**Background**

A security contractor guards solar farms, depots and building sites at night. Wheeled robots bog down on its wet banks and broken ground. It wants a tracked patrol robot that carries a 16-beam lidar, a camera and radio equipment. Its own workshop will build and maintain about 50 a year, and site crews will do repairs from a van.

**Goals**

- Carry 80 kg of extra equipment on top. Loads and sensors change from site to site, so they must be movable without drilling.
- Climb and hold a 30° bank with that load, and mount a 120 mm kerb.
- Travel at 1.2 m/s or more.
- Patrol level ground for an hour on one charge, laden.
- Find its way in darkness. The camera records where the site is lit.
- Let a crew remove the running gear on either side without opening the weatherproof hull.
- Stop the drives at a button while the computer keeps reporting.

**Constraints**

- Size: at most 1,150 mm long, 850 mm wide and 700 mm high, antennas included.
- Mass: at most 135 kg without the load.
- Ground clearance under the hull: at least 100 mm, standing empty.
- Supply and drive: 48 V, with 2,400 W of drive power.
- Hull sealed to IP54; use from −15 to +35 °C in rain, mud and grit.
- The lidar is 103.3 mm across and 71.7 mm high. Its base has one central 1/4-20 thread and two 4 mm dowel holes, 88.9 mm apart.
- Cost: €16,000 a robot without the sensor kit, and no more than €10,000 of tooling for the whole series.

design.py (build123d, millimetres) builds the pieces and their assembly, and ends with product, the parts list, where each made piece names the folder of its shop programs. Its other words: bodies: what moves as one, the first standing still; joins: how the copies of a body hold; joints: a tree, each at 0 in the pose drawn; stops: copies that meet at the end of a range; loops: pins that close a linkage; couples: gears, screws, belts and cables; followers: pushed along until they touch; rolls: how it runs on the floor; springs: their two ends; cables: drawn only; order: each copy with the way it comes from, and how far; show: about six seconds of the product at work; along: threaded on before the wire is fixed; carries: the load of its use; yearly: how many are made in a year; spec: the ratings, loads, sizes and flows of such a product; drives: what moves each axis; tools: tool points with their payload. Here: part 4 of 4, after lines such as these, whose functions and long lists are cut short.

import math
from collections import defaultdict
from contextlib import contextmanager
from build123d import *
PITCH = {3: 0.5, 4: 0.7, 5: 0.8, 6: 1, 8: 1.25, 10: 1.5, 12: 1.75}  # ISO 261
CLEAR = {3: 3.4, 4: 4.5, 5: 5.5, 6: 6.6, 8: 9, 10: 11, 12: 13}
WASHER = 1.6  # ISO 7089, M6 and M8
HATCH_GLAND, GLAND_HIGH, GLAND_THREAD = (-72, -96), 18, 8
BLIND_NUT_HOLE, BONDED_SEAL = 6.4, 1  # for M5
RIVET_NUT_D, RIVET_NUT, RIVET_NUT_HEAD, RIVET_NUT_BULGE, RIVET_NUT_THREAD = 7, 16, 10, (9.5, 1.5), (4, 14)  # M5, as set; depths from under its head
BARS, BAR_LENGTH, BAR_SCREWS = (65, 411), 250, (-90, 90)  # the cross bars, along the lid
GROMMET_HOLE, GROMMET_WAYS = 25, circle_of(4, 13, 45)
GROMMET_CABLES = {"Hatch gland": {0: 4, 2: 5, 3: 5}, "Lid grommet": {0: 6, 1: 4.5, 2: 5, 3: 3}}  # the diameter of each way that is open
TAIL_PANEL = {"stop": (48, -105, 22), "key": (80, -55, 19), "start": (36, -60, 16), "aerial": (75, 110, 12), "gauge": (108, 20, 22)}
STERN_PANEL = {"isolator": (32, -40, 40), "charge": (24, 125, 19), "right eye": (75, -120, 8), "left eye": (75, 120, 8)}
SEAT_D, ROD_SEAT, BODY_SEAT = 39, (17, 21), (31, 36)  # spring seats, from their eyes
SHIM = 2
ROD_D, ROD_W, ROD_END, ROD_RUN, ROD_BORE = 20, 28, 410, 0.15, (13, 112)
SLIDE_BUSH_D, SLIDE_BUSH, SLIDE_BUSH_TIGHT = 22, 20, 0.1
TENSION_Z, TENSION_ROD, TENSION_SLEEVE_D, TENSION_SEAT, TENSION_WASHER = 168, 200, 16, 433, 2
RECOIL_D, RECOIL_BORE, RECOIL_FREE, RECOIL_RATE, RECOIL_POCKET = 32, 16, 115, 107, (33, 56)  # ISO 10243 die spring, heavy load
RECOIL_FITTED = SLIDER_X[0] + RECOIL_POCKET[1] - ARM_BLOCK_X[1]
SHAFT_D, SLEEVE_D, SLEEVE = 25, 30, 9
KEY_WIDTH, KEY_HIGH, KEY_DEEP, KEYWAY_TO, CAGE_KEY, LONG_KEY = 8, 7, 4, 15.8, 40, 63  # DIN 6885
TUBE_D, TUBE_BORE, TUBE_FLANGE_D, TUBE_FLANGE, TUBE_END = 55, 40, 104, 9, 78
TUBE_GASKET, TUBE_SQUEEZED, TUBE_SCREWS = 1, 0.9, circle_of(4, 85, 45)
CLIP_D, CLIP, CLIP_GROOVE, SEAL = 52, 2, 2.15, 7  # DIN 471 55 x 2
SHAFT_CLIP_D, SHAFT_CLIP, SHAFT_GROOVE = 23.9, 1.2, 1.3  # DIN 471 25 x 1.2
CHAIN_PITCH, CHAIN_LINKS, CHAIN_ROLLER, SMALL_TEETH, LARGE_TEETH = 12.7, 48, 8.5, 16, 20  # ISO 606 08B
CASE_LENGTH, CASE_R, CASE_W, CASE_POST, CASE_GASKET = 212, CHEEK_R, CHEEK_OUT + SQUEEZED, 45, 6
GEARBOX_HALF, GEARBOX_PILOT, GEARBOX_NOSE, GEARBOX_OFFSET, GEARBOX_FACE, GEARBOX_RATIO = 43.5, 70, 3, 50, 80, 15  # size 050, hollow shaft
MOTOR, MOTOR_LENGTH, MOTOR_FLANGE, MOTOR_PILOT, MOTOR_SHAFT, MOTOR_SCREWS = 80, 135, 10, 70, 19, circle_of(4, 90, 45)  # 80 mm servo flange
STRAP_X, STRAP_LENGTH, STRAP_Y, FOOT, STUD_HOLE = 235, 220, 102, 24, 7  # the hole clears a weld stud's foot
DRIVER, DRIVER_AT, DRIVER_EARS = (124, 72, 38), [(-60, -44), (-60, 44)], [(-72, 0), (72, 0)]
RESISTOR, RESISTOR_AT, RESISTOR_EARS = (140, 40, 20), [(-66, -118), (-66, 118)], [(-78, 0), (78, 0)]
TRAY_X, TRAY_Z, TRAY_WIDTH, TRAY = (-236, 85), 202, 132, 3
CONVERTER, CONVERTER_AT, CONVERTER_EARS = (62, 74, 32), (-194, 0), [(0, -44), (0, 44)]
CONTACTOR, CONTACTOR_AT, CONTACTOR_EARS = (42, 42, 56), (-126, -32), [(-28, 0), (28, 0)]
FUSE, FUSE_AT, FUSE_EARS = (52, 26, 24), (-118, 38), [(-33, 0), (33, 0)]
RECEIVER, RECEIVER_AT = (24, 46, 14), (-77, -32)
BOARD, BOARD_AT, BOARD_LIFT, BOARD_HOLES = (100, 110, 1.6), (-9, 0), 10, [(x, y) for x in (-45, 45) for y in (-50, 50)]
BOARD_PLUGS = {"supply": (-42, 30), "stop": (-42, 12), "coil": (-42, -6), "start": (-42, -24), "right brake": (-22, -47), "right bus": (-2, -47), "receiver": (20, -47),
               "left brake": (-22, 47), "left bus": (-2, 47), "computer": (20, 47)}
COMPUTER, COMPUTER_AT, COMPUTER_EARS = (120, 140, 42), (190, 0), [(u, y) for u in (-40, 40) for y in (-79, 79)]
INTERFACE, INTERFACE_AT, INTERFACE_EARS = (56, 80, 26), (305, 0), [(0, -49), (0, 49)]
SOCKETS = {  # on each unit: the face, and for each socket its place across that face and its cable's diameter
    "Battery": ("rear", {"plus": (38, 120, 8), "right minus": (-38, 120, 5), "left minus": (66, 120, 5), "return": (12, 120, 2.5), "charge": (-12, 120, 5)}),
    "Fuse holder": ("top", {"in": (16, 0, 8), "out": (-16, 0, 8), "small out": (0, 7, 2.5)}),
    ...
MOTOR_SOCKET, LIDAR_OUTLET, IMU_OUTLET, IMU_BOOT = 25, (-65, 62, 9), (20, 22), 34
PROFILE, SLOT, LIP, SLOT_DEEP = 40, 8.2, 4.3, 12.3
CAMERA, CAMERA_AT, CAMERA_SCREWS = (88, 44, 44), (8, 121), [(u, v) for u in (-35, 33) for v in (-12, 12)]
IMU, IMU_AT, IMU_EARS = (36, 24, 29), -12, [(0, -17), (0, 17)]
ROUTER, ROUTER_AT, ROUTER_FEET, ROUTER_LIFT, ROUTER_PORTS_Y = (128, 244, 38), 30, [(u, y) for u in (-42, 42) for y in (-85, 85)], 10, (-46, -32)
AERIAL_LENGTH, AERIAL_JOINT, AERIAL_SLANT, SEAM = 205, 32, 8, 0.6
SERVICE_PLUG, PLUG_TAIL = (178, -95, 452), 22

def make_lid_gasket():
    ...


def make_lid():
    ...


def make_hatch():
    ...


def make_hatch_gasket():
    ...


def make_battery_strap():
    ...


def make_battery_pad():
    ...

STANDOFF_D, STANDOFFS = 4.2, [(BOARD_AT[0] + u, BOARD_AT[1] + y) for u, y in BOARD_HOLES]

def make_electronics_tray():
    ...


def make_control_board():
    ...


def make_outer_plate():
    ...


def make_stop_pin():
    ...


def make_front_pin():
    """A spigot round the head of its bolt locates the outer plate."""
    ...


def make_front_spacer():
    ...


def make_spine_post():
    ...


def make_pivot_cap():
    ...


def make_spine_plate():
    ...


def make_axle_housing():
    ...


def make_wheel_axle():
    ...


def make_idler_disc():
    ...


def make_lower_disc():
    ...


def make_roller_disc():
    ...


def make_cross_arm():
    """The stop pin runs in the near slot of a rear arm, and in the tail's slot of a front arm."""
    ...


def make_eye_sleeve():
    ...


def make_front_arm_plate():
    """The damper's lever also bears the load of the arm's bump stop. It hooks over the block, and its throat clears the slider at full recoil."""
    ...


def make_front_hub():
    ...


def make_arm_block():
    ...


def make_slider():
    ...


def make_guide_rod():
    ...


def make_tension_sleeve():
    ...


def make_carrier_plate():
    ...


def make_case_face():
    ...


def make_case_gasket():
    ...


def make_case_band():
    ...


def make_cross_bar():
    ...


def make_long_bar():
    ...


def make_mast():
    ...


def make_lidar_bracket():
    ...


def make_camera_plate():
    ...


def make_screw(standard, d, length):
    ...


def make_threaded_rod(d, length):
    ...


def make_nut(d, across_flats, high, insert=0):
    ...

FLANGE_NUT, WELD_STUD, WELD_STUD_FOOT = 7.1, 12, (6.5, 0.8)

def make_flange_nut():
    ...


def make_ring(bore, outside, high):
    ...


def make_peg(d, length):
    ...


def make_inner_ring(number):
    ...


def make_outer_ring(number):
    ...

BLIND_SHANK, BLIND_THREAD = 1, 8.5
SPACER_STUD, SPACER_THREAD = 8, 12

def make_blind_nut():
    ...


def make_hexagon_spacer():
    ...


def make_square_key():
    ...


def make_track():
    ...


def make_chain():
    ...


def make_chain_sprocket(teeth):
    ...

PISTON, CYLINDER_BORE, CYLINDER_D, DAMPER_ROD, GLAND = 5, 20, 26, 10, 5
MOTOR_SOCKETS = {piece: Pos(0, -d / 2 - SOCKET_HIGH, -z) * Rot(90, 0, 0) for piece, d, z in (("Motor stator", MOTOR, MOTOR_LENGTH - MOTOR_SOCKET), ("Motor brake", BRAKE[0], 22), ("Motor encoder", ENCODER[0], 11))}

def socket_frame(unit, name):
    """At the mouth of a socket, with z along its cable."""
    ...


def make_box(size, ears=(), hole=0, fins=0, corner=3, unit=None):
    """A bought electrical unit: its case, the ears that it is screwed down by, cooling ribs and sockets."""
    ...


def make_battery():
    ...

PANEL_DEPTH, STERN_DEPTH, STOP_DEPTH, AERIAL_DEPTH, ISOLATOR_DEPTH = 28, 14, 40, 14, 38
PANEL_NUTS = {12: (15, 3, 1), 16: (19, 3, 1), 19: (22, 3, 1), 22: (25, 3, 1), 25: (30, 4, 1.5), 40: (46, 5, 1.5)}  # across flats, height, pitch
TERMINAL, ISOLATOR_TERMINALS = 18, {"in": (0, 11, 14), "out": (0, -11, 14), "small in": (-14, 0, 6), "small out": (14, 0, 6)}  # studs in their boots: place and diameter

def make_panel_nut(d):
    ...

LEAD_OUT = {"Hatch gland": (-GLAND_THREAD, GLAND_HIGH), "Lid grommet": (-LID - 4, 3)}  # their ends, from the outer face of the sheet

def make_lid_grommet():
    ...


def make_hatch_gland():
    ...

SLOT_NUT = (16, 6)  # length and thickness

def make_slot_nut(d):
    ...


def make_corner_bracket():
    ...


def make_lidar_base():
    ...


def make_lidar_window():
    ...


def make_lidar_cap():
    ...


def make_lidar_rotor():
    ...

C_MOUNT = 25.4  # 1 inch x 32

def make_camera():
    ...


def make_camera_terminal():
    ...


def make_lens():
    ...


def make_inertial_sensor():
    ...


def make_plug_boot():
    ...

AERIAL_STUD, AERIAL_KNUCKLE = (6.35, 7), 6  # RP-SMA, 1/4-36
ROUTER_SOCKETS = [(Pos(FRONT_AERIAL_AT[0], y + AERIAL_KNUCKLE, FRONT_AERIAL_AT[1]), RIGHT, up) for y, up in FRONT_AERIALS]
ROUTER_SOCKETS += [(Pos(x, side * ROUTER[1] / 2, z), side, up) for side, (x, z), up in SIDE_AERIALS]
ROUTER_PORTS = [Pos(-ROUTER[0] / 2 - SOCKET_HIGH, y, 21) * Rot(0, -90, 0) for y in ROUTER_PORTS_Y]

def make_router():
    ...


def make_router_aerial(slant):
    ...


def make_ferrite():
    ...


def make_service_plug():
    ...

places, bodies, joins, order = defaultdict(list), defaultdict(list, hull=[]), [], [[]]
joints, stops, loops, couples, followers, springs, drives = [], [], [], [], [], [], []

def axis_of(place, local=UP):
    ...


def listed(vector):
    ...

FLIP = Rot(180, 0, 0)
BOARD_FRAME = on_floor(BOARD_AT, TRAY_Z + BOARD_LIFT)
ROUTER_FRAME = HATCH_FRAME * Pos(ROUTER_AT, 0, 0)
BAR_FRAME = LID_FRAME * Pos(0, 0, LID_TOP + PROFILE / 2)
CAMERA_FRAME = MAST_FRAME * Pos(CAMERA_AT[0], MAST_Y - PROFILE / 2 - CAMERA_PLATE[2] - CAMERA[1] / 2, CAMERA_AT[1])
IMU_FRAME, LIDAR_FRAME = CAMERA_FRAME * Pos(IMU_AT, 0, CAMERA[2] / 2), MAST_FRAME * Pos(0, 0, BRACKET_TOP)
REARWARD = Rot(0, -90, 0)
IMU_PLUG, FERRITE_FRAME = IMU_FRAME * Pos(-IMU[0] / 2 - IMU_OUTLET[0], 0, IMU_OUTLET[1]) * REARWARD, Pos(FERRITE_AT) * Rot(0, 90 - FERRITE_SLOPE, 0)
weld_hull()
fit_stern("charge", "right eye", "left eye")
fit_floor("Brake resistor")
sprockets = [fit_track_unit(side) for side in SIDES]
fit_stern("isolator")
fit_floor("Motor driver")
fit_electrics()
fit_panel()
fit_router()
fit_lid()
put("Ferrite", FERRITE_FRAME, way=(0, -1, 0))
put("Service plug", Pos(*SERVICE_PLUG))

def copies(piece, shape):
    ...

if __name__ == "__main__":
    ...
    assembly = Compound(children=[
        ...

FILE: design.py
        *copies("Cross arm", make_cross_arm()),  # Cross arm
        *copies("Stop pin", make_stop_pin()),  # Stop pin
        *copies("Spine plate", make_spine_plate()),  # Spine plate
        *copies("Axle housing", make_axle_housing()),  # Axle housing
        *copies("Spine post", make_spine_post()),  # Spine post
        *copies("Cap screw M8x90", make_screw("ISO4762", 8, 90)),  # Cap screw M8x90
        *copies("Wheel axle", make_wheel_axle()),  # Wheel axle
        *copies("Inner ring 6002", make_inner_ring(6002)),  # Inner ring 6002
        *copies("Outer ring 6002", make_outer_ring(6002)),  # Outer ring 6002
        *copies("Shim ring 15", make_ring(15, 20, SHIM)),  # Shim ring 15
        *copies("Roller disc", make_roller_disc()),  # Roller disc
        *copies("Wide washer M8", make_ring(8.4, 24, 2)),  # Wide washer M8
        *copies("Cap screw M8x20", make_screw("ISO4762", 8, 20)),  # Cap screw M8x20
        *copies("Front spacer", make_front_spacer()),  # Front spacer
        *copies("Front hub", make_front_hub()),  # Front hub
        *copies("Front arm plate", make_front_arm_plate()),  # Front arm plate
        *copies("Arm block", make_arm_block()),  # Arm block
        *copies("Guide rod", make_guide_rod()),  # Guide rod
        *copies("Slider", make_slider()),  # Slider

        *copies("Carrier plate", make_carrier_plate()),  # Carrier plate
        *copies("Slide bush", make_ring(ROD_D, SLIDE_BUSH_D + SLIDE_BUSH_TIGHT, SLIDE_BUSH)),  # Slide bush
        *copies("Threaded rod M10x200", make_threaded_rod(10, TENSION_ROD)),  # Threaded rod M10x200
        *copies("Recoil spring", make_ring(RECOIL_BORE, RECOIL_D, RECOIL_FITTED)),  # Recoil spring
        *copies("Tension sleeve", make_tension_sleeve()),  # Tension sleeve
        *copies("Washer M10", make_ring(10.5, 20, TENSION_WASHER)),  # Washer M10
        *copies("Lock nut M10", make_nut(10, 16, 8.4, 3)),  # Lock nut M10
        *copies("Lower disc", make_lower_disc()),  # Lower disc
        *copies("Idler disc", make_idler_disc()),  # Idler disc
        *copies("Front pin", make_front_pin()),  # Front pin
        *copies("Cap screw M8x110", make_screw("ISO4762", 8, 110)),  # Cap screw M8x110
        *copies("Eye sleeve", make_eye_sleeve()),  # Eye sleeve
        *copies("Button screw M8x40", make_screw("ISO7380", 8, 40)),  # Button screw M8x40
        *copies("Lock nut M8", make_nut(8, 13, 6.8, 2.4)),  # Lock nut M8
        *copies("Button screw M8x35", make_screw("ISO7380", 8, 35)),  # Button screw M8x35
        *copies("Thin nut M8", make_nut(8, 13, 4)),  # Thin nut M8
        *copies("Track", make_track()),  # Track
        *copies("Outer plate", make_outer_plate()),  # Outer plate
        *copies("Cap screw M5x10", make_screw("ISO4762", 5, 10)),  # Cap screw M5x10
        *copies("Pivot cap", make_pivot_cap()),  # Pivot cap
        *copies("Countersunk screw M8x120", make_screw("ISO10642", 8, 120)),  # Countersunk screw M8x120
        *copies("Square key 8x7x28", make_square_key()),  # Square key 8x7x28
        *copies("Small chain sprocket", make_chain_sprocket(SMALL_TEETH)),  # Small chain sprocket
        *copies("Large chain sprocket", make_chain_sprocket(LARGE_TEETH)),  # Large chain sprocket
        *copies("Drive chain", make_chain()),  # Drive chain
        *copies("Hexagon spacer M5x45", make_hexagon_spacer()),  # Hexagon spacer M5x45
        *copies("Case gasket", make_case_gasket()),  # Case gasket
        *copies("Case band", make_case_band()),  # Case band
        *copies("Case face", make_case_face()),  # Case face
        *copies("Button screw M5x10", make_screw("ISO7380", 5, 10)),  # Button screw M5x10
        *copies("Motor driver", make_box(DRIVER, DRIVER_EARS, STUD_HOLE, fins=8, unit="Motor driver")),  # Motor driver
        *copies("Brake resistor", make_box(RESISTOR, RESISTOR_EARS, STUD_HOLE, unit="Brake resistor")),  # Brake resistor
        *copies("Flange nut M5", make_flange_nut()),  # Flange nut M5
        *copies("Lock nut M5", make_nut(5, 8, 4.7, 1.5)),  # Lock nut M5
        *copies("Electronics tray", make_electronics_tray()),  # Electronics tray
        *copies("Clinch stud M4x12", make_peg(4, 12)),  # Clinch stud M4x12
        *copies("Standoff M3x13", make_ring(3, STANDOFF_D, TRAY + BOARD_LIFT)),  # Standoff M3x13
        *copies("Converter", make_box(CONVERTER, CONVERTER_EARS, CLEAR[4], fins=8, unit="Converter")),  # Converter
        *copies("Lock nut M4", make_nut(4, 7, 3.2, 1.8)),  # Lock nut M4
        *copies("Contactor", make_box(CONTACTOR, CONTACTOR_EARS, CLEAR[4], corner=15, unit="Contactor")),  # Contactor
        *copies("Fuse holder", make_box(FUSE, FUSE_EARS, CLEAR[4], unit="Fuse holder")),  # Fuse holder
        *copies("Receiver", make_box(RECEIVER, unit="Receiver")),  # Receiver
        *copies("Control board", make_control_board()),  # Control board
        *copies("Button screw M3x8", make_screw("ISO7380", 3, 8)),  # Button screw M3x8
        *copies("Battery", make_battery()),  # Battery
        *copies("Battery strap", make_battery_strap()),  # Battery strap
        *copies("Clinch stud M5x12", make_peg(5, 12)),  # Clinch stud M5x12
        *copies("Battery pad", make_battery_pad()),  # Battery pad
        *copies("Computer", make_box(COMPUTER, COMPUTER_EARS, CLEAR[5], fins=14, unit="Computer")),  # Computer
        *copies("Lidar interface", make_box(INTERFACE, INTERFACE_EARS, CLEAR[5], unit="Lidar interface")),  # Lidar interface
        *copies("Hatch gasket", make_hatch_gasket()),  # Hatch gasket
        *copies("Hatch", make_hatch()),  # Hatch
        *copies("Hatch gland", make_hatch_gland()),  # Hatch gland
        *copies("Panel nut M25", make_panel_nut(25)),  # Panel nut M25
        *copies("Router", make_router()),  # Router
        *copies("Bonded seal M4", make_ring(4.5, 7, BONDED_SEAL)),  # Bonded seal M4
        *copies("Button screw M4x10", make_screw("ISO7380", 4, 10)),  # Button screw M4x10
        *copies("Button screw M5x16", make_screw("ISO7380", 5, 16)),  # Button screw M5x16
        *copies("Router aerial", make_router_aerial(AERIAL_SLANT)),  # Router aerial
        *copies("Black router aerial", make_router_aerial(0)),  # Black router aerial
        *copies("Lid gasket", make_lid_gasket()),  # Lid gasket
        *copies("Lid", make_lid()),  # Lid
        *copies("Blind nut M5", make_blind_nut()),  # Blind nut M5
        *copies("Button screw M5x8", make_screw("ISO7380", 5, 8)),  # Button screw M5x8
        *copies("Lid grommet", make_lid_grommet()),  # Lid grommet
        *copies("Long bar", make_long_bar()),  # Long bar
        *copies("Slot nut M8", make_slot_nut(8)),  # Slot nut M8
        *copies("Mast", make_mast()),  # Mast
        *copies("Slot nut M5", make_slot_nut(5)),  # Slot nut M5
        *copies("Cap screw M8x50", make_screw("ISO4762", 8, 50)),  # Cap screw M8x50
        *copies("Mast bracket", make_corner_bracket()),  # Mast bracket
        *copies("Cap screw M8x16", make_screw("ISO4762", 8, 16)),  # Cap screw M8x16
        *copies("Cross bar", make_cross_bar()),  # Cross bar
        *copies("Corner bracket", make_corner_bracket()),  # Corner bracket
        *copies("Button screw M8x14", make_screw("ISO7380", 8, 14)),  # Button screw M8x14
        *copies("Camera plate", make_camera_plate()),  # Camera plate
        *copies("Countersunk screw M5x16", make_screw("ISO10642", 5, 16)),  # Countersunk screw M5x16
        *copies("Camera", make_camera()),  # Camera
        *copies("Camera terminal", make_camera_terminal()),  # Camera terminal
        *copies("Lens", make_lens()),  # Lens
        *copies("Inertial sensor", make_inertial_sensor()),  # Inertial sensor
        *copies("Plug boot", make_plug_boot()),  # Plug boot
        *copies("Cap screw M3x10", make_screw("ISO4762", 3, 10)),  # Cap screw M3x10
        *copies("Lidar bracket", make_lidar_bracket()),  # Lidar bracket
        *copies("Dowel 4x8", make_peg(4, 8)),  # Dowel 4x8
        *copies("Lidar base", make_lidar_base()),  # Lidar base
        *copies("Lidar window", make_lidar_window()),  # Lidar window
        *copies("Lidar cap", make_lidar_cap()),  # Lidar cap
        *copies("Lidar rotor", make_lidar_rotor()),  # Lidar rotor
        *copies("Lidar screw", make_screw("ISO7380", 6.35, 9.5)),  # Lidar screw
        *copies("Washer M8", make_ring(8.4, 16, WASHER)),  # Washer M8
        *copies("Ferrite", make_ferrite()),  # Ferrite
        *copies("Service plug", make_service_plug()),  # Service plug
    ])

WHITE, BLACK, BRIGHT, STEEL = "white paint", "#26282b paint", "aluminium", "zinc steel"
SHEET_STEEL, SHEET_ALU, BAR_ALU, TURNED_STEEL = "structural steel S355", "aluminium 5052-H32", "aluminium 6061-T6", "steel C45"
PLAIN_STEEL = "mild steel S235"


def thread(d, start, end, male=False, pitch=None):
    ends = [[0, 0, z] if isinstance(z, (int, float)) else list(z) for z in (start, end)]
    return {"male": male, "d": d, "pitch": pitch or PITCH[d], "from": ends[0], "to": ends[1]}


def made(material, finish, *names, **more):
    return {name: {"folder": name.lower().replace(" ", "_"), "material": material, "finish": finish, **more} for name in names}


def bought(name, finish, material, grams=None, *threads, **more):
    return {"bought": name, "finish": finish, "material": material, **({"grams": grams} if grams else {}), **({"threads": list(threads)} if threads else {}), **more}


def panel_thread(name, depth=PANEL_DEPTH):
    d = {**TAIL_PANEL, **STERN_PANEL}[name][2]
    return thread(d, 0, -depth, True, PANEL_NUTS[d][2])


SCREW_KINDS = {"Cap screw": "ISO4762", "Button screw": "ISO7380", "Countersunk screw": "ISO10642", "Hexagon bolt": "ISO4017", "Nut": "ISO4032", "Lock nut": "ISO10511", "Thin nut": "ISO4035", "Washer": "ISO7089",
               "Dowel": "ISO2338", "Clinch stud": "STUD", "Standoff": "STANDOFF", "Threaded rod": "ROD", "Inner ring": "BEARING", "Outer ring": "BEARING"}
STAINLESS_SCREWS = ("Button screw M5x8", "Button screw M5x10", "Button screw M5x16", "Cap screw M5x10", "Cap screw M8x16", "Cap screw M8x20", "Cap screw M8x50")
MOTOR_NAME, GEARBOX_NAME = "brushless servo motor 48 V 1200 W 3000 rpm with 12 V 4 N m brake and encoder, 80 flange", "right-angle hypoid gearbox 050, 15:1, hollow shaft 25"
DAMPER_NAME, LIDAR_NAME, CAMERA_NAME = "coil-over damper 165 x 38 with bump rubber", "16-beam lidar VLP-16 with its scan motor, 12 V 8 W", "box camera, C-mount, GigE, 12 V 6 W"
STOP_NAME, ISOLATOR_NAME, IMU_NAME = "emergency stop switch 22 mm, latching, 2 NC 10 A, IP65", "two-pole battery isolator switch 60 V, 200 A and 20 A, IP65", "inertial sensor 5 V with its USB lead"

# Ball bearings are sealed (2RS). Every screw that has no lock nut is set with medium thread-locking compound, which no join names
pieces = {
    **made(SHEET_STEEL, BLACK, "Hull side", "Pivot doubler", "Stud pad", "Eye pad", "Hull belly", "Tail deck", "Lid seat", "Battery tray", "Frame stud"),
    **made(SHEET_ALU, BLACK, "Lid", "Hatch", "Control panel"),
    **made(SHEET_ALU, BRIGHT, "Battery strap", "Electronics tray", "Lidar bracket", "Camera plate", "Cage cover"),
    **made("rubber EPDM", "black rubber", "Buffer"),
    **made("rubber NBR", "black rubber", "Tube gasket"),
    **made("foam", "black rubber", "Lid gasket", "Hatch gasket", "Panel gasket", "Case gasket", "Battery pad"),  # closed-cell EPDM
    **made("FR4", "green plastic", "Control board"),
    **made(SHEET_ALU, WHITE, "Case face", "Case band"),
    **made(BAR_ALU, WHITE, "Outer plate", "Inner plate", "Spine plate", "Axle housing", "Cross arm", "Mirrored cross arm", "Bogie plate", "Front arm plate", "Front hub", "Arm block", "Carrier plate"),
    **made(BAR_ALU, WHITE, "Slider", "Spine post", "Swing hub", "Swing lever", "Swing heel", "Swing cheek"),
    **made(BAR_ALU, BRIGHT, "Idler disc", "Lower disc", "Roller disc", inside="#2b2b2d paint"),
    **made(BAR_ALU, BRIGHT, "Upper tie", "Front spacer", "Long spacer", "Short spacer", "Tension sleeve", "Pivot tube", "Eccentric", "Cage flange"),
    **made(BAR_ALU, "#2b2b2d paint", "Road hub", "Pivot cap"),
    **made("aluminium 6063-T6", BRIGHT, "Cross bar", "Long bar", "Mast"),
    **made("rubber NR", "black rubber", "Road tyre"),
    **made(TURNED_STEEL, STEEL, "Lower tie", "Wheel axle", "Road axle", "Damper pin", "Eye sleeve", "Drive shaft", "Cage axle", "Shaft sleeve", "Axle sleeve", "End washer"),
    **made(TURNED_STEEL, "blackened steel", "Guide rod", "Stop pin"),
    **made("alloy steel 42CrMo4", "blackened steel", "Bogie stop"),  # bar that is sold hardened and tempered
    **made("stainless steel 303", "stainless steel", "Middle pin", "Front pin", "Bogie pin"),  # they run dry in the acetal bushes
    **made("acetal (POM)", "black plastic", "Arm bush", "Swing bush"),
    **made("spring steel", STEEL, "Damper spring"),
    **{name: {"bought": f"{SCREW_KINDS[kind]} {size}", **({"finish": "stainless steel"} if name in STAINLESS_SCREWS else {})} for name in places for kind, _, size in [name.rpartition(" ")] if kind in SCREW_KINDS},
    **{f"Panel nut M{d}": bought(f"panel lock nut M{d} x {pitch}", "chrome", "brass C360", None, thread(d, 0, high, pitch=pitch)) for d, (_, high, pitch) in PANEL_NUTS.items()},
    **{f"Key 8x7x{length}": bought(f"parallel key DIN 6885 A 8 x 7 x {length}", "steel", TURNED_STEEL) for length in (CAGE_KEY, LONG_KEY)},
    "Square key 8x7x28": bought("parallel key DIN 6885 B 8 x 7 x 28", "steel", TURNED_STEEL),
    **{f"Shim ring {d}": bought(f"support washer DIN 988 {d} x {d + 5} x 2", "steel", "spring steel") for d in (12, 15)},
    **{f"Slot nut M{d}": bought(f"T-slot nut, slot 8, M{d}", STEEL, PLAIN_STEEL, None, thread(d, 0, -SLOT_NUT[1])) for d in (5, 8)},
    "Hexagon spacer M5x45": bought("male-female hexagon spacer M5 x 45", STEEL, PLAIN_STEEL, None, thread(5, 0, -SPACER_STUD, True), thread(5, CASE_POST, CASE_POST - SPACER_THREAD)),
    "Cover nut": bought("closed-end blind rivet nut M5, knurled, flat head with seal", STEEL, PLAIN_STEEL, None, thread(5, -RIVET_NUT_THREAD[0], -RIVET_NUT_THREAD[1]), set=True),
    "Blind nut M5": bought("closed-end self-clinching nut M5", "stainless steel", "stainless steel 304", None, thread(5, -BLIND_SHANK, BLIND_THREAD - BLIND_SHANK)),
    **{f"Bonded seal M{d}": bought(f"bonded seal washer M{d}, NBR lip", STEEL, PLAIN_STEEL) for d in (4, 8)},
    **{f"Flanged screw M{d}x{length}": bought(f"flanged button head screw ISO 7380-2 M{d} x {length}", "blackened steel", "bolt steel 23MnB4", None, thread(d, 0, -length, True)) for d, length in ((5, 12), (6, 8), (6, 12))},
    "Flange nut M5": bought("flanged lock nut DIN 6926 M5", STEEL, PLAIN_STEEL, None, thread(5, 0, FLANGE_NUT)),
    "Weld stud M5x12": bought("weld stud ISO 13918 PT M5 x 12", "steel", PLAIN_STEEL, None, thread(5, WELD_STUD_FOOT[1], WELD_STUD, True)),
    "Wide washer M8": bought("wide washer ISO 7093 8.4 x 24 x 2", "stainless steel", "stainless steel 304"),
    **{f"Circlip {d}": bought(f"circlip DIN 471 {d} x {thick}", "blackened steel", "spring steel", flexible=True) for d, thick in ((SHAFT_D, SHAFT_CLIP), (TUBE_D, CLIP))},
    "Slide bush": bought(f"self-lubricating plain bush {ROD_D} x {SLIDE_BUSH_D} x {SLIDE_BUSH}", "black plastic", "acetal (POM)"),
    "Recoil spring": bought(f"die spring ISO 10243, heavy load, {RECOIL_D} x {RECOIL_FREE}, {RECOIL_RATE} N/mm", "blackened steel", "spring steel", 310),
    "Shaft seal": bought("radial shaft seal 30 x 47 x 7", "black rubber", "rubber NBR"),
    "Track": bought("rubber track 150 x 60 x 38, aramid cords", "#2c2d30 rubber", "rubber NR", 7400),
    "Drive chain": bought("roller chain 08B-1, 48 links", "blackened steel", TURNED_STEEL, 420),
    "Small chain sprocket": bought("chain sprocket 08B-1, 16 teeth, bore 25 with keyway", "blackened steel", TURNED_STEEL),
    "Large chain sprocket": bought("chain sprocket 08B-1, 20 teeth, bore 25 with keyway", "blackened steel", TURNED_STEEL),
    "Damper rod": bought(DAMPER_NAME, "chrome", TURNED_STEEL, 110),
    "Damper cylinder": bought(DAMPER_NAME, BRIGHT, BAR_ALU, 130, thread(CYLINDER_D, (BODY_SEAT[0] - 4, 0, 0), (BODY_SEAT[1] + 12, 0, 0), True, 1)),
    "Damper bump stop": bought(DAMPER_NAME, "black rubber", "rubber NR", 10),
    "Preload collar": bought("damper preload collar M26 x 1", BRIGHT, BAR_ALU, None, thread(CYLINDER_D, 0, BODY_SEAT[1] - BODY_SEAT[0], pitch=1)),
    "Gearbox": bought(GEARBOX_NAME, "#8a98a8 paint", "aluminium A380", 2400, *[thread(8, (x, y, s * GEARBOX_HALF), (x, y, s * (GEARBOX_HALF - 18))) for x, y in TUBE_SCREWS for s in (-1, 1)],
                      *[thread(6, (GEARBOX_FACE, GEARBOX_OFFSET + y, z), (GEARBOX_FACE - 12, GEARBOX_OFFSET + y, z)) for y, z in MOTOR_SCREWS]),
    "Gearbox output": bought(GEARBOX_NAME, "steel", "case-hardening steel 16MnCr5", 1100),
    "Gearbox input": bought(GEARBOX_NAME, "steel", "case-hardening steel 16MnCr5", 450),
    "Motor stator": bought(MOTOR_NAME, "black paint", BAR_ALU, 2500),
    "Motor rotor": bought(MOTOR_NAME, "steel", TURNED_STEEL, 1200),
    "Motor brake": bought(MOTOR_NAME, "blackened steel", PLAIN_STEEL, 650),
    "Motor encoder": bought(MOTOR_NAME, "black plastic", "PA6-GF30", 80),
    "Motor driver": bought("brushless motor driver 48 V, 30 A rated, 80 A peak, CAN, with precharge, brake chopper and safe torque off", "#30343a paint", BAR_ALU, 520),
    "Brake resistor": bought("braking resistor 8 ohm in an aluminium case, 150 W, 400 W for a minute, with thermal cut-out", BRIGHT, BAR_ALU, 220),
    "Battery": bought("LiFePO4 battery pack 48 V 20 Ah, 80 A, 15 cells, with protection board, thermistor and fused charging port", "#2458a8 plastic", "ABS V0", 10500),
    "Converter": bought("DC-DC converter 48 V to 12 V 10 A, fused output", BRIGHT, "aluminium A380", 280),
    "Contactor": bought("DC contactor 150 A, 12 V coil, with auxiliary contact", "black plastic", "PA6-GF30 V0", 240),
    "Fuse holder": bought("MIDI fuse holder with 100 A and 5 A fuses on one inlet, 58 V", "#b0281e plastic", "PA6-GF30 V0", 60),
    "Receiver": bought("handset receiver 2.4 GHz 5 V, S.BUS", "black plastic", "ABS", 18),
    "Computer": bought("fanless computer 12 V 25 W", "#30343a paint", BAR_ALU, 950),
    "Lidar interface": bought("lidar interface box 12 V, fused", "#9aa0a6 plastic", "ABS", 110),
    "Stop switch": bought(STOP_NAME, "black plastic", "PA6-GF30 V0", 40, panel_thread("stop", depth=STOP_DEPTH)),
    "Stop button": bought(STOP_NAME, "#d8232a plastic", "PC", 8),
    "Key switch": bought("key switch 19 mm, 60 V 5 A, IP65", "blackened steel", "zinc", 45, panel_thread("key")),
    "Start button": bought("push button 16 mm, IP65", "chrome", "stainless steel 304", 20, panel_thread("start")),
    "Battery gauge": bought("battery gauge 48 V, panel type, IP65", "#c8ccd0 plastic", "PC", 30, panel_thread("gauge")),
    "Tail aerial": bought("2.4 GHz antenna with bulkhead base, IP65", "black plastic", "TPE", 35, panel_thread("aerial", depth=AERIAL_DEPTH)),
    "Isolator": bought(ISOLATOR_NAME, "white plastic", "PA6-GF30 V0", 180, panel_thread("isolator", depth=STERN_DEPTH)),
    "Isolator key": bought(ISOLATOR_NAME, "#d8232a plastic", "PA6-GF30 V0", 8),
    "Charge socket": bought("charging socket 58 V 10 A with cap, IP65", "#b8a040 plastic", "PA6-GF30 V0", 35, panel_thread("charge", depth=STERN_DEPTH)),
    "Tow eye": bought("eye bolt DIN 580 M8", "stainless steel", "stainless steel 304", None, thread(8, 0, -13, True)),
    "Lid grommet": bought("cable grommet 25 mm, moulded onto four sensor leads", "black rubber", "rubber EPDM"),
    "Hatch gland": bought("cable gland M25 x 1.5 with face seal and three-hole insert, IP68", "black plastic", "PA6", None, thread(GROMMET_HOLE, 0, -GLAND_THREAD, True, PANEL_NUTS[GROMMET_HOLE][2])),
    **{name: bought("die-cast corner bracket for 40-series profile", finish, "aluminium A380") for name, finish in (("Corner bracket", "#c9bd9c paint"), ("Mast bracket", "#8d9094 paint"))},
    "Router": bought("wireless router 12 V 12 W", "#1c1e22 plastic", "ABS", 480, *[thread(4, (x, y, 0), (x, y, 9)) for x, y in ROUTER_FEET],
                     *[thread(AERIAL_STUD[0], listed(place.position), listed(place.position - Vector(0, side * (AERIAL_STUD[1] + 1), 0)), pitch=0.706) for place, side, _ in ROUTER_SOCKETS]),
    **{name: bought("RP-SMA blade antenna", finish, "ABS", 22, thread(AERIAL_STUD[0], 0, -AERIAL_STUD[1], True, 0.706)) for name, finish in (("Router aerial", "#76828f plastic"), ("Black router aerial", "black plastic"))},
    "Lidar base": bought(LIDAR_NAME, BRIGHT, BAR_ALU, 300, thread(6.35, 0, 8, pitch=1.27)),
    "Lidar window": bought(LIDAR_NAME, "#0b2a40 plastic", "PC", 35),
    "Lidar cap": bought(LIDAR_NAME, BRIGHT, BAR_ALU, 115),
    "Lidar rotor": bought(LIDAR_NAME, "black plastic", BAR_ALU, 380),
    "Lidar screw": bought("button head screw 1/4-20 x 3/8", "stainless steel", "stainless steel 304", None, thread(6.35, 0, -9.5, True, 1.27)),
    "Camera": bought(CAMERA_NAME, "black paint", BAR_ALU, 150, thread(C_MOUNT, (CAMERA[0] / 2, 0, 0), (CAMERA[0] / 2 - 6, 0, 0), pitch=0.794),
                     *[thread(3, (u, CAMERA[1] / 2, v), (u, CAMERA[1] / 2 - 7, v)) for u, v in CAMERA_SCREWS], *[thread(3, (IMU_AT + u, y, CAMERA[2] / 2), (IMU_AT + u, y, CAMERA[2] / 2 - 7)) for u, y in IMU_EARS]),
    "Camera terminal": bought(CAMERA_NAME, "#58c070 plastic", "PA6", 4),
    "Lens": bought("wide-angle lens, C-mount", "black paint", BAR_ALU, 230, thread(C_MOUNT, 0, -4, True, 0.794)),
    "Inertial sensor": bought(IMU_NAME, "#c8405c paint", BAR_ALU, 55),
    "Plug boot": bought(IMU_NAME, "black rubber", "TPE", 3),
    "Ferrite": bought("ferrite sleeve, moulded onto the service lead", "black plastic", "PVC", 12),
    "Service plug": bought("D-sub 15 monitor plug on its service lead", "#3a50c8 plastic", "PVC", 25),
}


def port(unit, name, copy=0):
    return places[unit][copy] * socket_frame(unit, name)


def plug(name):
    return BOARD_FRAME * Pos(*BOARD_PLUGS[name], BOARD[2])


def behind(piece, depth=PANEL_DEPTH, u=0, y=0):
    return places[piece][0] * Pos(u, y, -depth) * FLIP


def way(grommet, k):
    """One of a grommet's ways, seen from inside the hull."""
    return places[grommet][0] * Pos(*GROMMET_WAYS[k], LEAD_OUT[grommet][0]) * FLIP


def isolator(name):
    return behind("Isolator", ISOLATOR_DEPTH + TERMINAL, *ISOLATOR_TERMINALS[name][:2])


def ahead_of(mouth, by):
    return (mouth * Pos(0, 0, by)).position


def sideways(mouth, y, clear=24):
    """A cable that must first get round a gearbox, to y."""
    stub = ahead_of(mouth, clear)
    return [mouth.position, stub, Vector(stub.X, y, stub.Z)]


def riser(mouth, z, d):
    """The corners by which a cable gets from a socket to the level z."""
    if isinstance(mouth, Location):
        if abs(rise := axis_of(mouth).Z) > 0.5:
            return [mouth.position, ahead_of(mouth, (z - mouth.position.Z) / rise)]
        mouth = [mouth.position, ahead_of(mouth, 3.4 * d)]
    return [*mouth, Vector(mouth[-1].X, mouth[-1].Y, z)]


def cable(d, colour, line, radius=0):
    """A cable along a line of corners, each of which is rounded as far as its legs allow, up to the radius."""
    line = [Vector(p) for p in line]
    legs = [b - a for a, b in zip(line, line[1:])]
    halves = [math.tan(math.radians(a.get_angle(b)) / 2) for a, b in zip(legs, legs[1:])]
    room = [0.99 * leg.length / max(a + b, 1e-6) for leg, a, b in zip(legs, [0] + halves, halves + [0])]
    through = [(line[0], legs[0])]
    for k, half in enumerate(halves):
        back = half * min(radius or 4 * d, *room[k:k + 2])
        for leg, s in ((legs[k], -1), (legs[k + 1], 1)):
            if ((point := line[k + 1] + s * back * leg.normalized()) - through[-1][0]).length > 2:
                through.append((point, leg))
    through = [step for step in through if (step[0] - line[-1]).length > 2] + [(line[-1], legs[-1])]
    return {"d": d, "finish": f"{colour} rubber", "through": [["hull", [round(v, 2) for v in point], listed(leg.normalized())] for point, leg in through]}


def indoors(d, start, z, end, *via):
    return [*riser(start, z, d), *[(x, y, z) for x, y in via], *riser(end, z, d)[::-1]]


def wire(d, colour, *route):
    return cable(d, colour, indoors(d, *route))


def led_out(d, colour, start, z, grommet, k, rise, outside, end, *via):
    """A cable that leaves the hull by way k of a grommet, and hangs in the open from there to its socket."""
    mouth, (low, high) = way(grommet, k), LEAD_OUT[grommet]
    corners = indoors(d, start, z, mouth, *via) + [ahead_of(mouth, low - high), ahead_of(mouth, low - rise), *outside, end.position]
    return cable(d, colour, corners, 16 * d)


def drive_cables(k, name, plus, minus, motor, encoder, brake, bus, *via):
    """The cables of one track drive, each at its level."""
    driver = {socket: port("Motor driver", socket, k) for socket in SOCKETS["Motor driver"][1]}
    on_motor = {piece: places[piece][k] * mouth for piece, mouth in MOTOR_SOCKETS.items()}
    return [wire(5, "red", port("Contactor", name), plus, driver["plus"]), wire(5, "black", port("Battery", f"{name} minus"), minus, driver["minus"], *via),
            wire(9, "orange", driver["motor"], motor, on_motor["Motor stator"]), wire(5, "green", on_motor["Motor encoder"], encoder, driver["encoder"]),
            wire(3.5, "grey", plug(f"{name} brake"), brake, on_motor["Motor brake"]), wire(3.5, "violet", plug(f"{name} bus"), bus, driver["bus"]),
            wire(4, "white", driver["resistor"], 178, port("Brake resistor", "leads", k))]


HATCH_WAY, LID_WAY = GROMMET_CABLES
LIDAR_PORT = LIDAR_FRAME * Rot(0, 0, LIDAR_OUTLET[0]) * Pos(LIDAR_OUTLET[1], 0, LIDAR_OUTLET[2]) * Rot(0, 90, 0)
IMU_PORT, (SUPPLY_PORT, DATA_PORT) = IMU_PLUG * Pos(0, 0, IMU_BOOT), (ROUTER_FRAME * mouth for mouth in ROUTER_PORTS)
CAMERA_PORT, CAMERA_SUPPLY = CAMERA_FRAME * Pos(-CAMERA[0] / 2, 6, 13) * REARWARD, places["Camera terminal"][1] * Pos(-6, 0, 6) * REARWARD
SERVICE_LOOP = [(-85, -98, 422), (40, -112, 414), (110, -140, 446), (196, -146, 456), (192, -146, 386), (62, -152, 408), *[ahead_of(FERRITE_FRAME, by) for by in (-30, -10, 10, 34)], (136, -95, 452)]

# Rails
#   48 V traction: battery (20 Ah, 80 A for good, 150 A peak) - 100 A fuse - 200 A isolator - 150 A contactor, in 16 mm2 - both drivers, in 6 mm2; both returns go to the battery.
#     The motors take 62 A together at rated load, and each driver is set to take 50 A at most. Above 56 V its chopper sends up to 390 W of braking into its own resistor.
#   48 V auxiliary: the fuse holder's inlet - 5 A fuse - the isolator's second pole - key switch - converter, which also feeds the gauge. The charging socket has its own two cores to the battery.
#   12 V, 10 A: converter - control board 3 A, computer 2.5 A (it feeds the camera and the inertial sensor), lidar interface 1 A, router 1 A.
#   5 V and 3.3 V, 0.2 A: made on the control board, for its controller, its CAN port and the receiver.
# Each motor: three phases and screen (4 mm2, 28 A rated, 70 A peak) from its driver; its encoder's cable to the same driver; its brake's two cores to a switch on the board.
# The stop button has two channels, each in its own cable. One feeds the contactor's coil and both brakes through a relay on the board, which holds itself once the start button is pressed.
#   The other closes the safe-torque-off loop through both drivers. The contactor's auxiliary contact tells the board whether it has opened; the computer stays on.
# The receiver is an input of the board. CAN joins board, drivers and computer; Ethernet joins the computer to router, camera and lidar interface.
cables = [
    wire(8, "red", port("Battery", "plus"), 292, port("Fuse holder", "in")),
    wire(8, "red", isolator("in"), 280, port("Fuse holder", "out")),
    wire(8, "red", isolator("out"), 294, port("Contactor", "in")),
    wire(5, "black", sideways(behind("Charge socket", STERN_DEPTH), 50), 300, port("Battery", "charge")),
    wire(2.5, "red", port("Fuse holder", "small out"), 265, sideways(isolator("small in"), -10, 9), (-140, 54), (-230, 48)),
    wire(2.5, "red", isolator("small out"), 300, behind("Key switch", y=4)),
    wire(2.5, "red", behind("Key switch", y=-4), 308, port("Converter", "plus")),
    wire(2.5, "black", port("Converter", "minus"), 270, port("Battery", "return")),
    wire(3, "grey", port("Converter", "gauge"), 326, behind("Battery gauge")),
    *drive_cables(0, "right", 290, 290, 326, 304, 316, 232),
    *drive_cables(1, "left", 283, 300, 326, 310, 320, 250, (-50, 52)),
    wire(3.5, "grey", port("Converter", "board"), 255, plug("supply"), (-150, 12), (-90, 12)),
    wire(4, "grey", port("Converter", "computer"), 325, port("Computer", "supply")),
    wire(4, "grey", port("Converter", "interface"), 325, port("Lidar interface", "supply")),
    wire(3.5, "yellow", sideways(behind("Stop switch", STOP_DEPTH, -5), -68, 12), 262, plug("stop"), (-222, -66), (-190, -4)),
    wire(3, "yellow", sideways(behind("Stop switch", STOP_DEPTH, 5), -73, 12), 272, port("Motor driver", "safe in")),
    wire(3, "yellow", port("Motor driver", "safe out"), 172, port("Motor driver", "safe in", 1)),
    wire(3, "grey", behind("Start button"), 250, plug("start"), (-240, -62), (-66, -62)),
    wire(4, "grey", plug("coil"), 277, port("Contactor", "coil")),
    wire(3, "grey", port("Receiver", "bus"), 240, plug("receiver"), (-60, -40)),
    wire(2, "black", port("Receiver", "aerial"), 304, behind("Tail aerial", AERIAL_DEPTH)),
    wire(3.5, "violet", plug("computer"), 320, port("Computer", "bus")),
    wire(5, "blue", port("Computer", "interface"), 328, port("Lidar interface", "data")),
    led_out(4, "black", port("Converter", "router"), 312, HATCH_WAY, 0, 44, [ahead_of(SUPPLY_PORT, 27)], SUPPLY_PORT, (-138, -58)),
    led_out(5, "black", port("Computer", "router"), 323, HATCH_WAY, 3, 52, [ahead_of(DATA_PORT, 40)], DATA_PORT, (40, -58), (-90, -58)),
    led_out(5, "black", port("Computer", "service"), 323, HATCH_WAY, 2, 70, SERVICE_LOOP, Pos(*SERVICE_PLUG) * Pos(-PLUG_TAIL, 0, 0) * REARWARD, (-150, -45)),
    led_out(6, "black", port("Lidar interface", "lidar"), 327, LID_WAY, 0, 88, [(210, 30, 512), (262, -36, 517), (350, -50, 500), ahead_of(LIDAR_PORT, 31)], LIDAR_PORT),
    led_out(4.5, "black", port("Computer", "inertial"), 335, LID_WAY, 1, 93, [ahead_of(IMU_PORT, 32)], IMU_PORT),
    led_out(5, "grey", port("Computer", "camera"), 335, LID_WAY, 2, 78, [ahead_of(CAMERA_PORT, 78)], CAMERA_PORT),
    led_out(3, "black", port("Computer", "camera supply"), 326, LID_WAY, 3, 73, [ahead_of(CAMERA_SUPPLY, 62)], CAMERA_SUPPLY),
]

SHOW = [
    {"move": {"right track": 720, "left track": 720, "lidar scan": 1800}, "seconds": 2.5},
    {"move": {"lidar scan": 2520}, "seconds": 1},
    {"move": {"right track": 0, "left track": 0, "lidar scan": 4320}, "seconds": 2.5},
]

product = {
    "name": "Tracked patrol robot",
    "yearly": 50,
    "pieces": pieces,
    "bodies": dict(bodies),
    "joins": joins,
    "joints": joints,
    "stops": stops,
    "loops": loops,
    "couples": couples,
    "followers": followers,
    "springs": springs,
    "drives": drives,
    "cables": cables,
    "rolls": {"along": [1, 0, 0], "wheels": sprockets, "driven_by": "right track"},
    "tools": [{"on": "Cross bar-1", "at": listed((BAR_FRAME * Pos(BARS[0], 0, PROFILE / 2)).position), "payload_kg": 80}],
    "carries": [{"on": ["Cross bar-1"], "newtons": 785}],  # the payload is centred over the rear cross bar, so that the robot stands on a slope of 40 degrees either way
    "order": order[0],
    "show": SHOW,
    "spec": {"grams": 118000, "size": [1042, 760, 625], "volts": 48, "watts": 2400, "ip": 54},  # the IP number is the hull's, not that of the router and camera
}
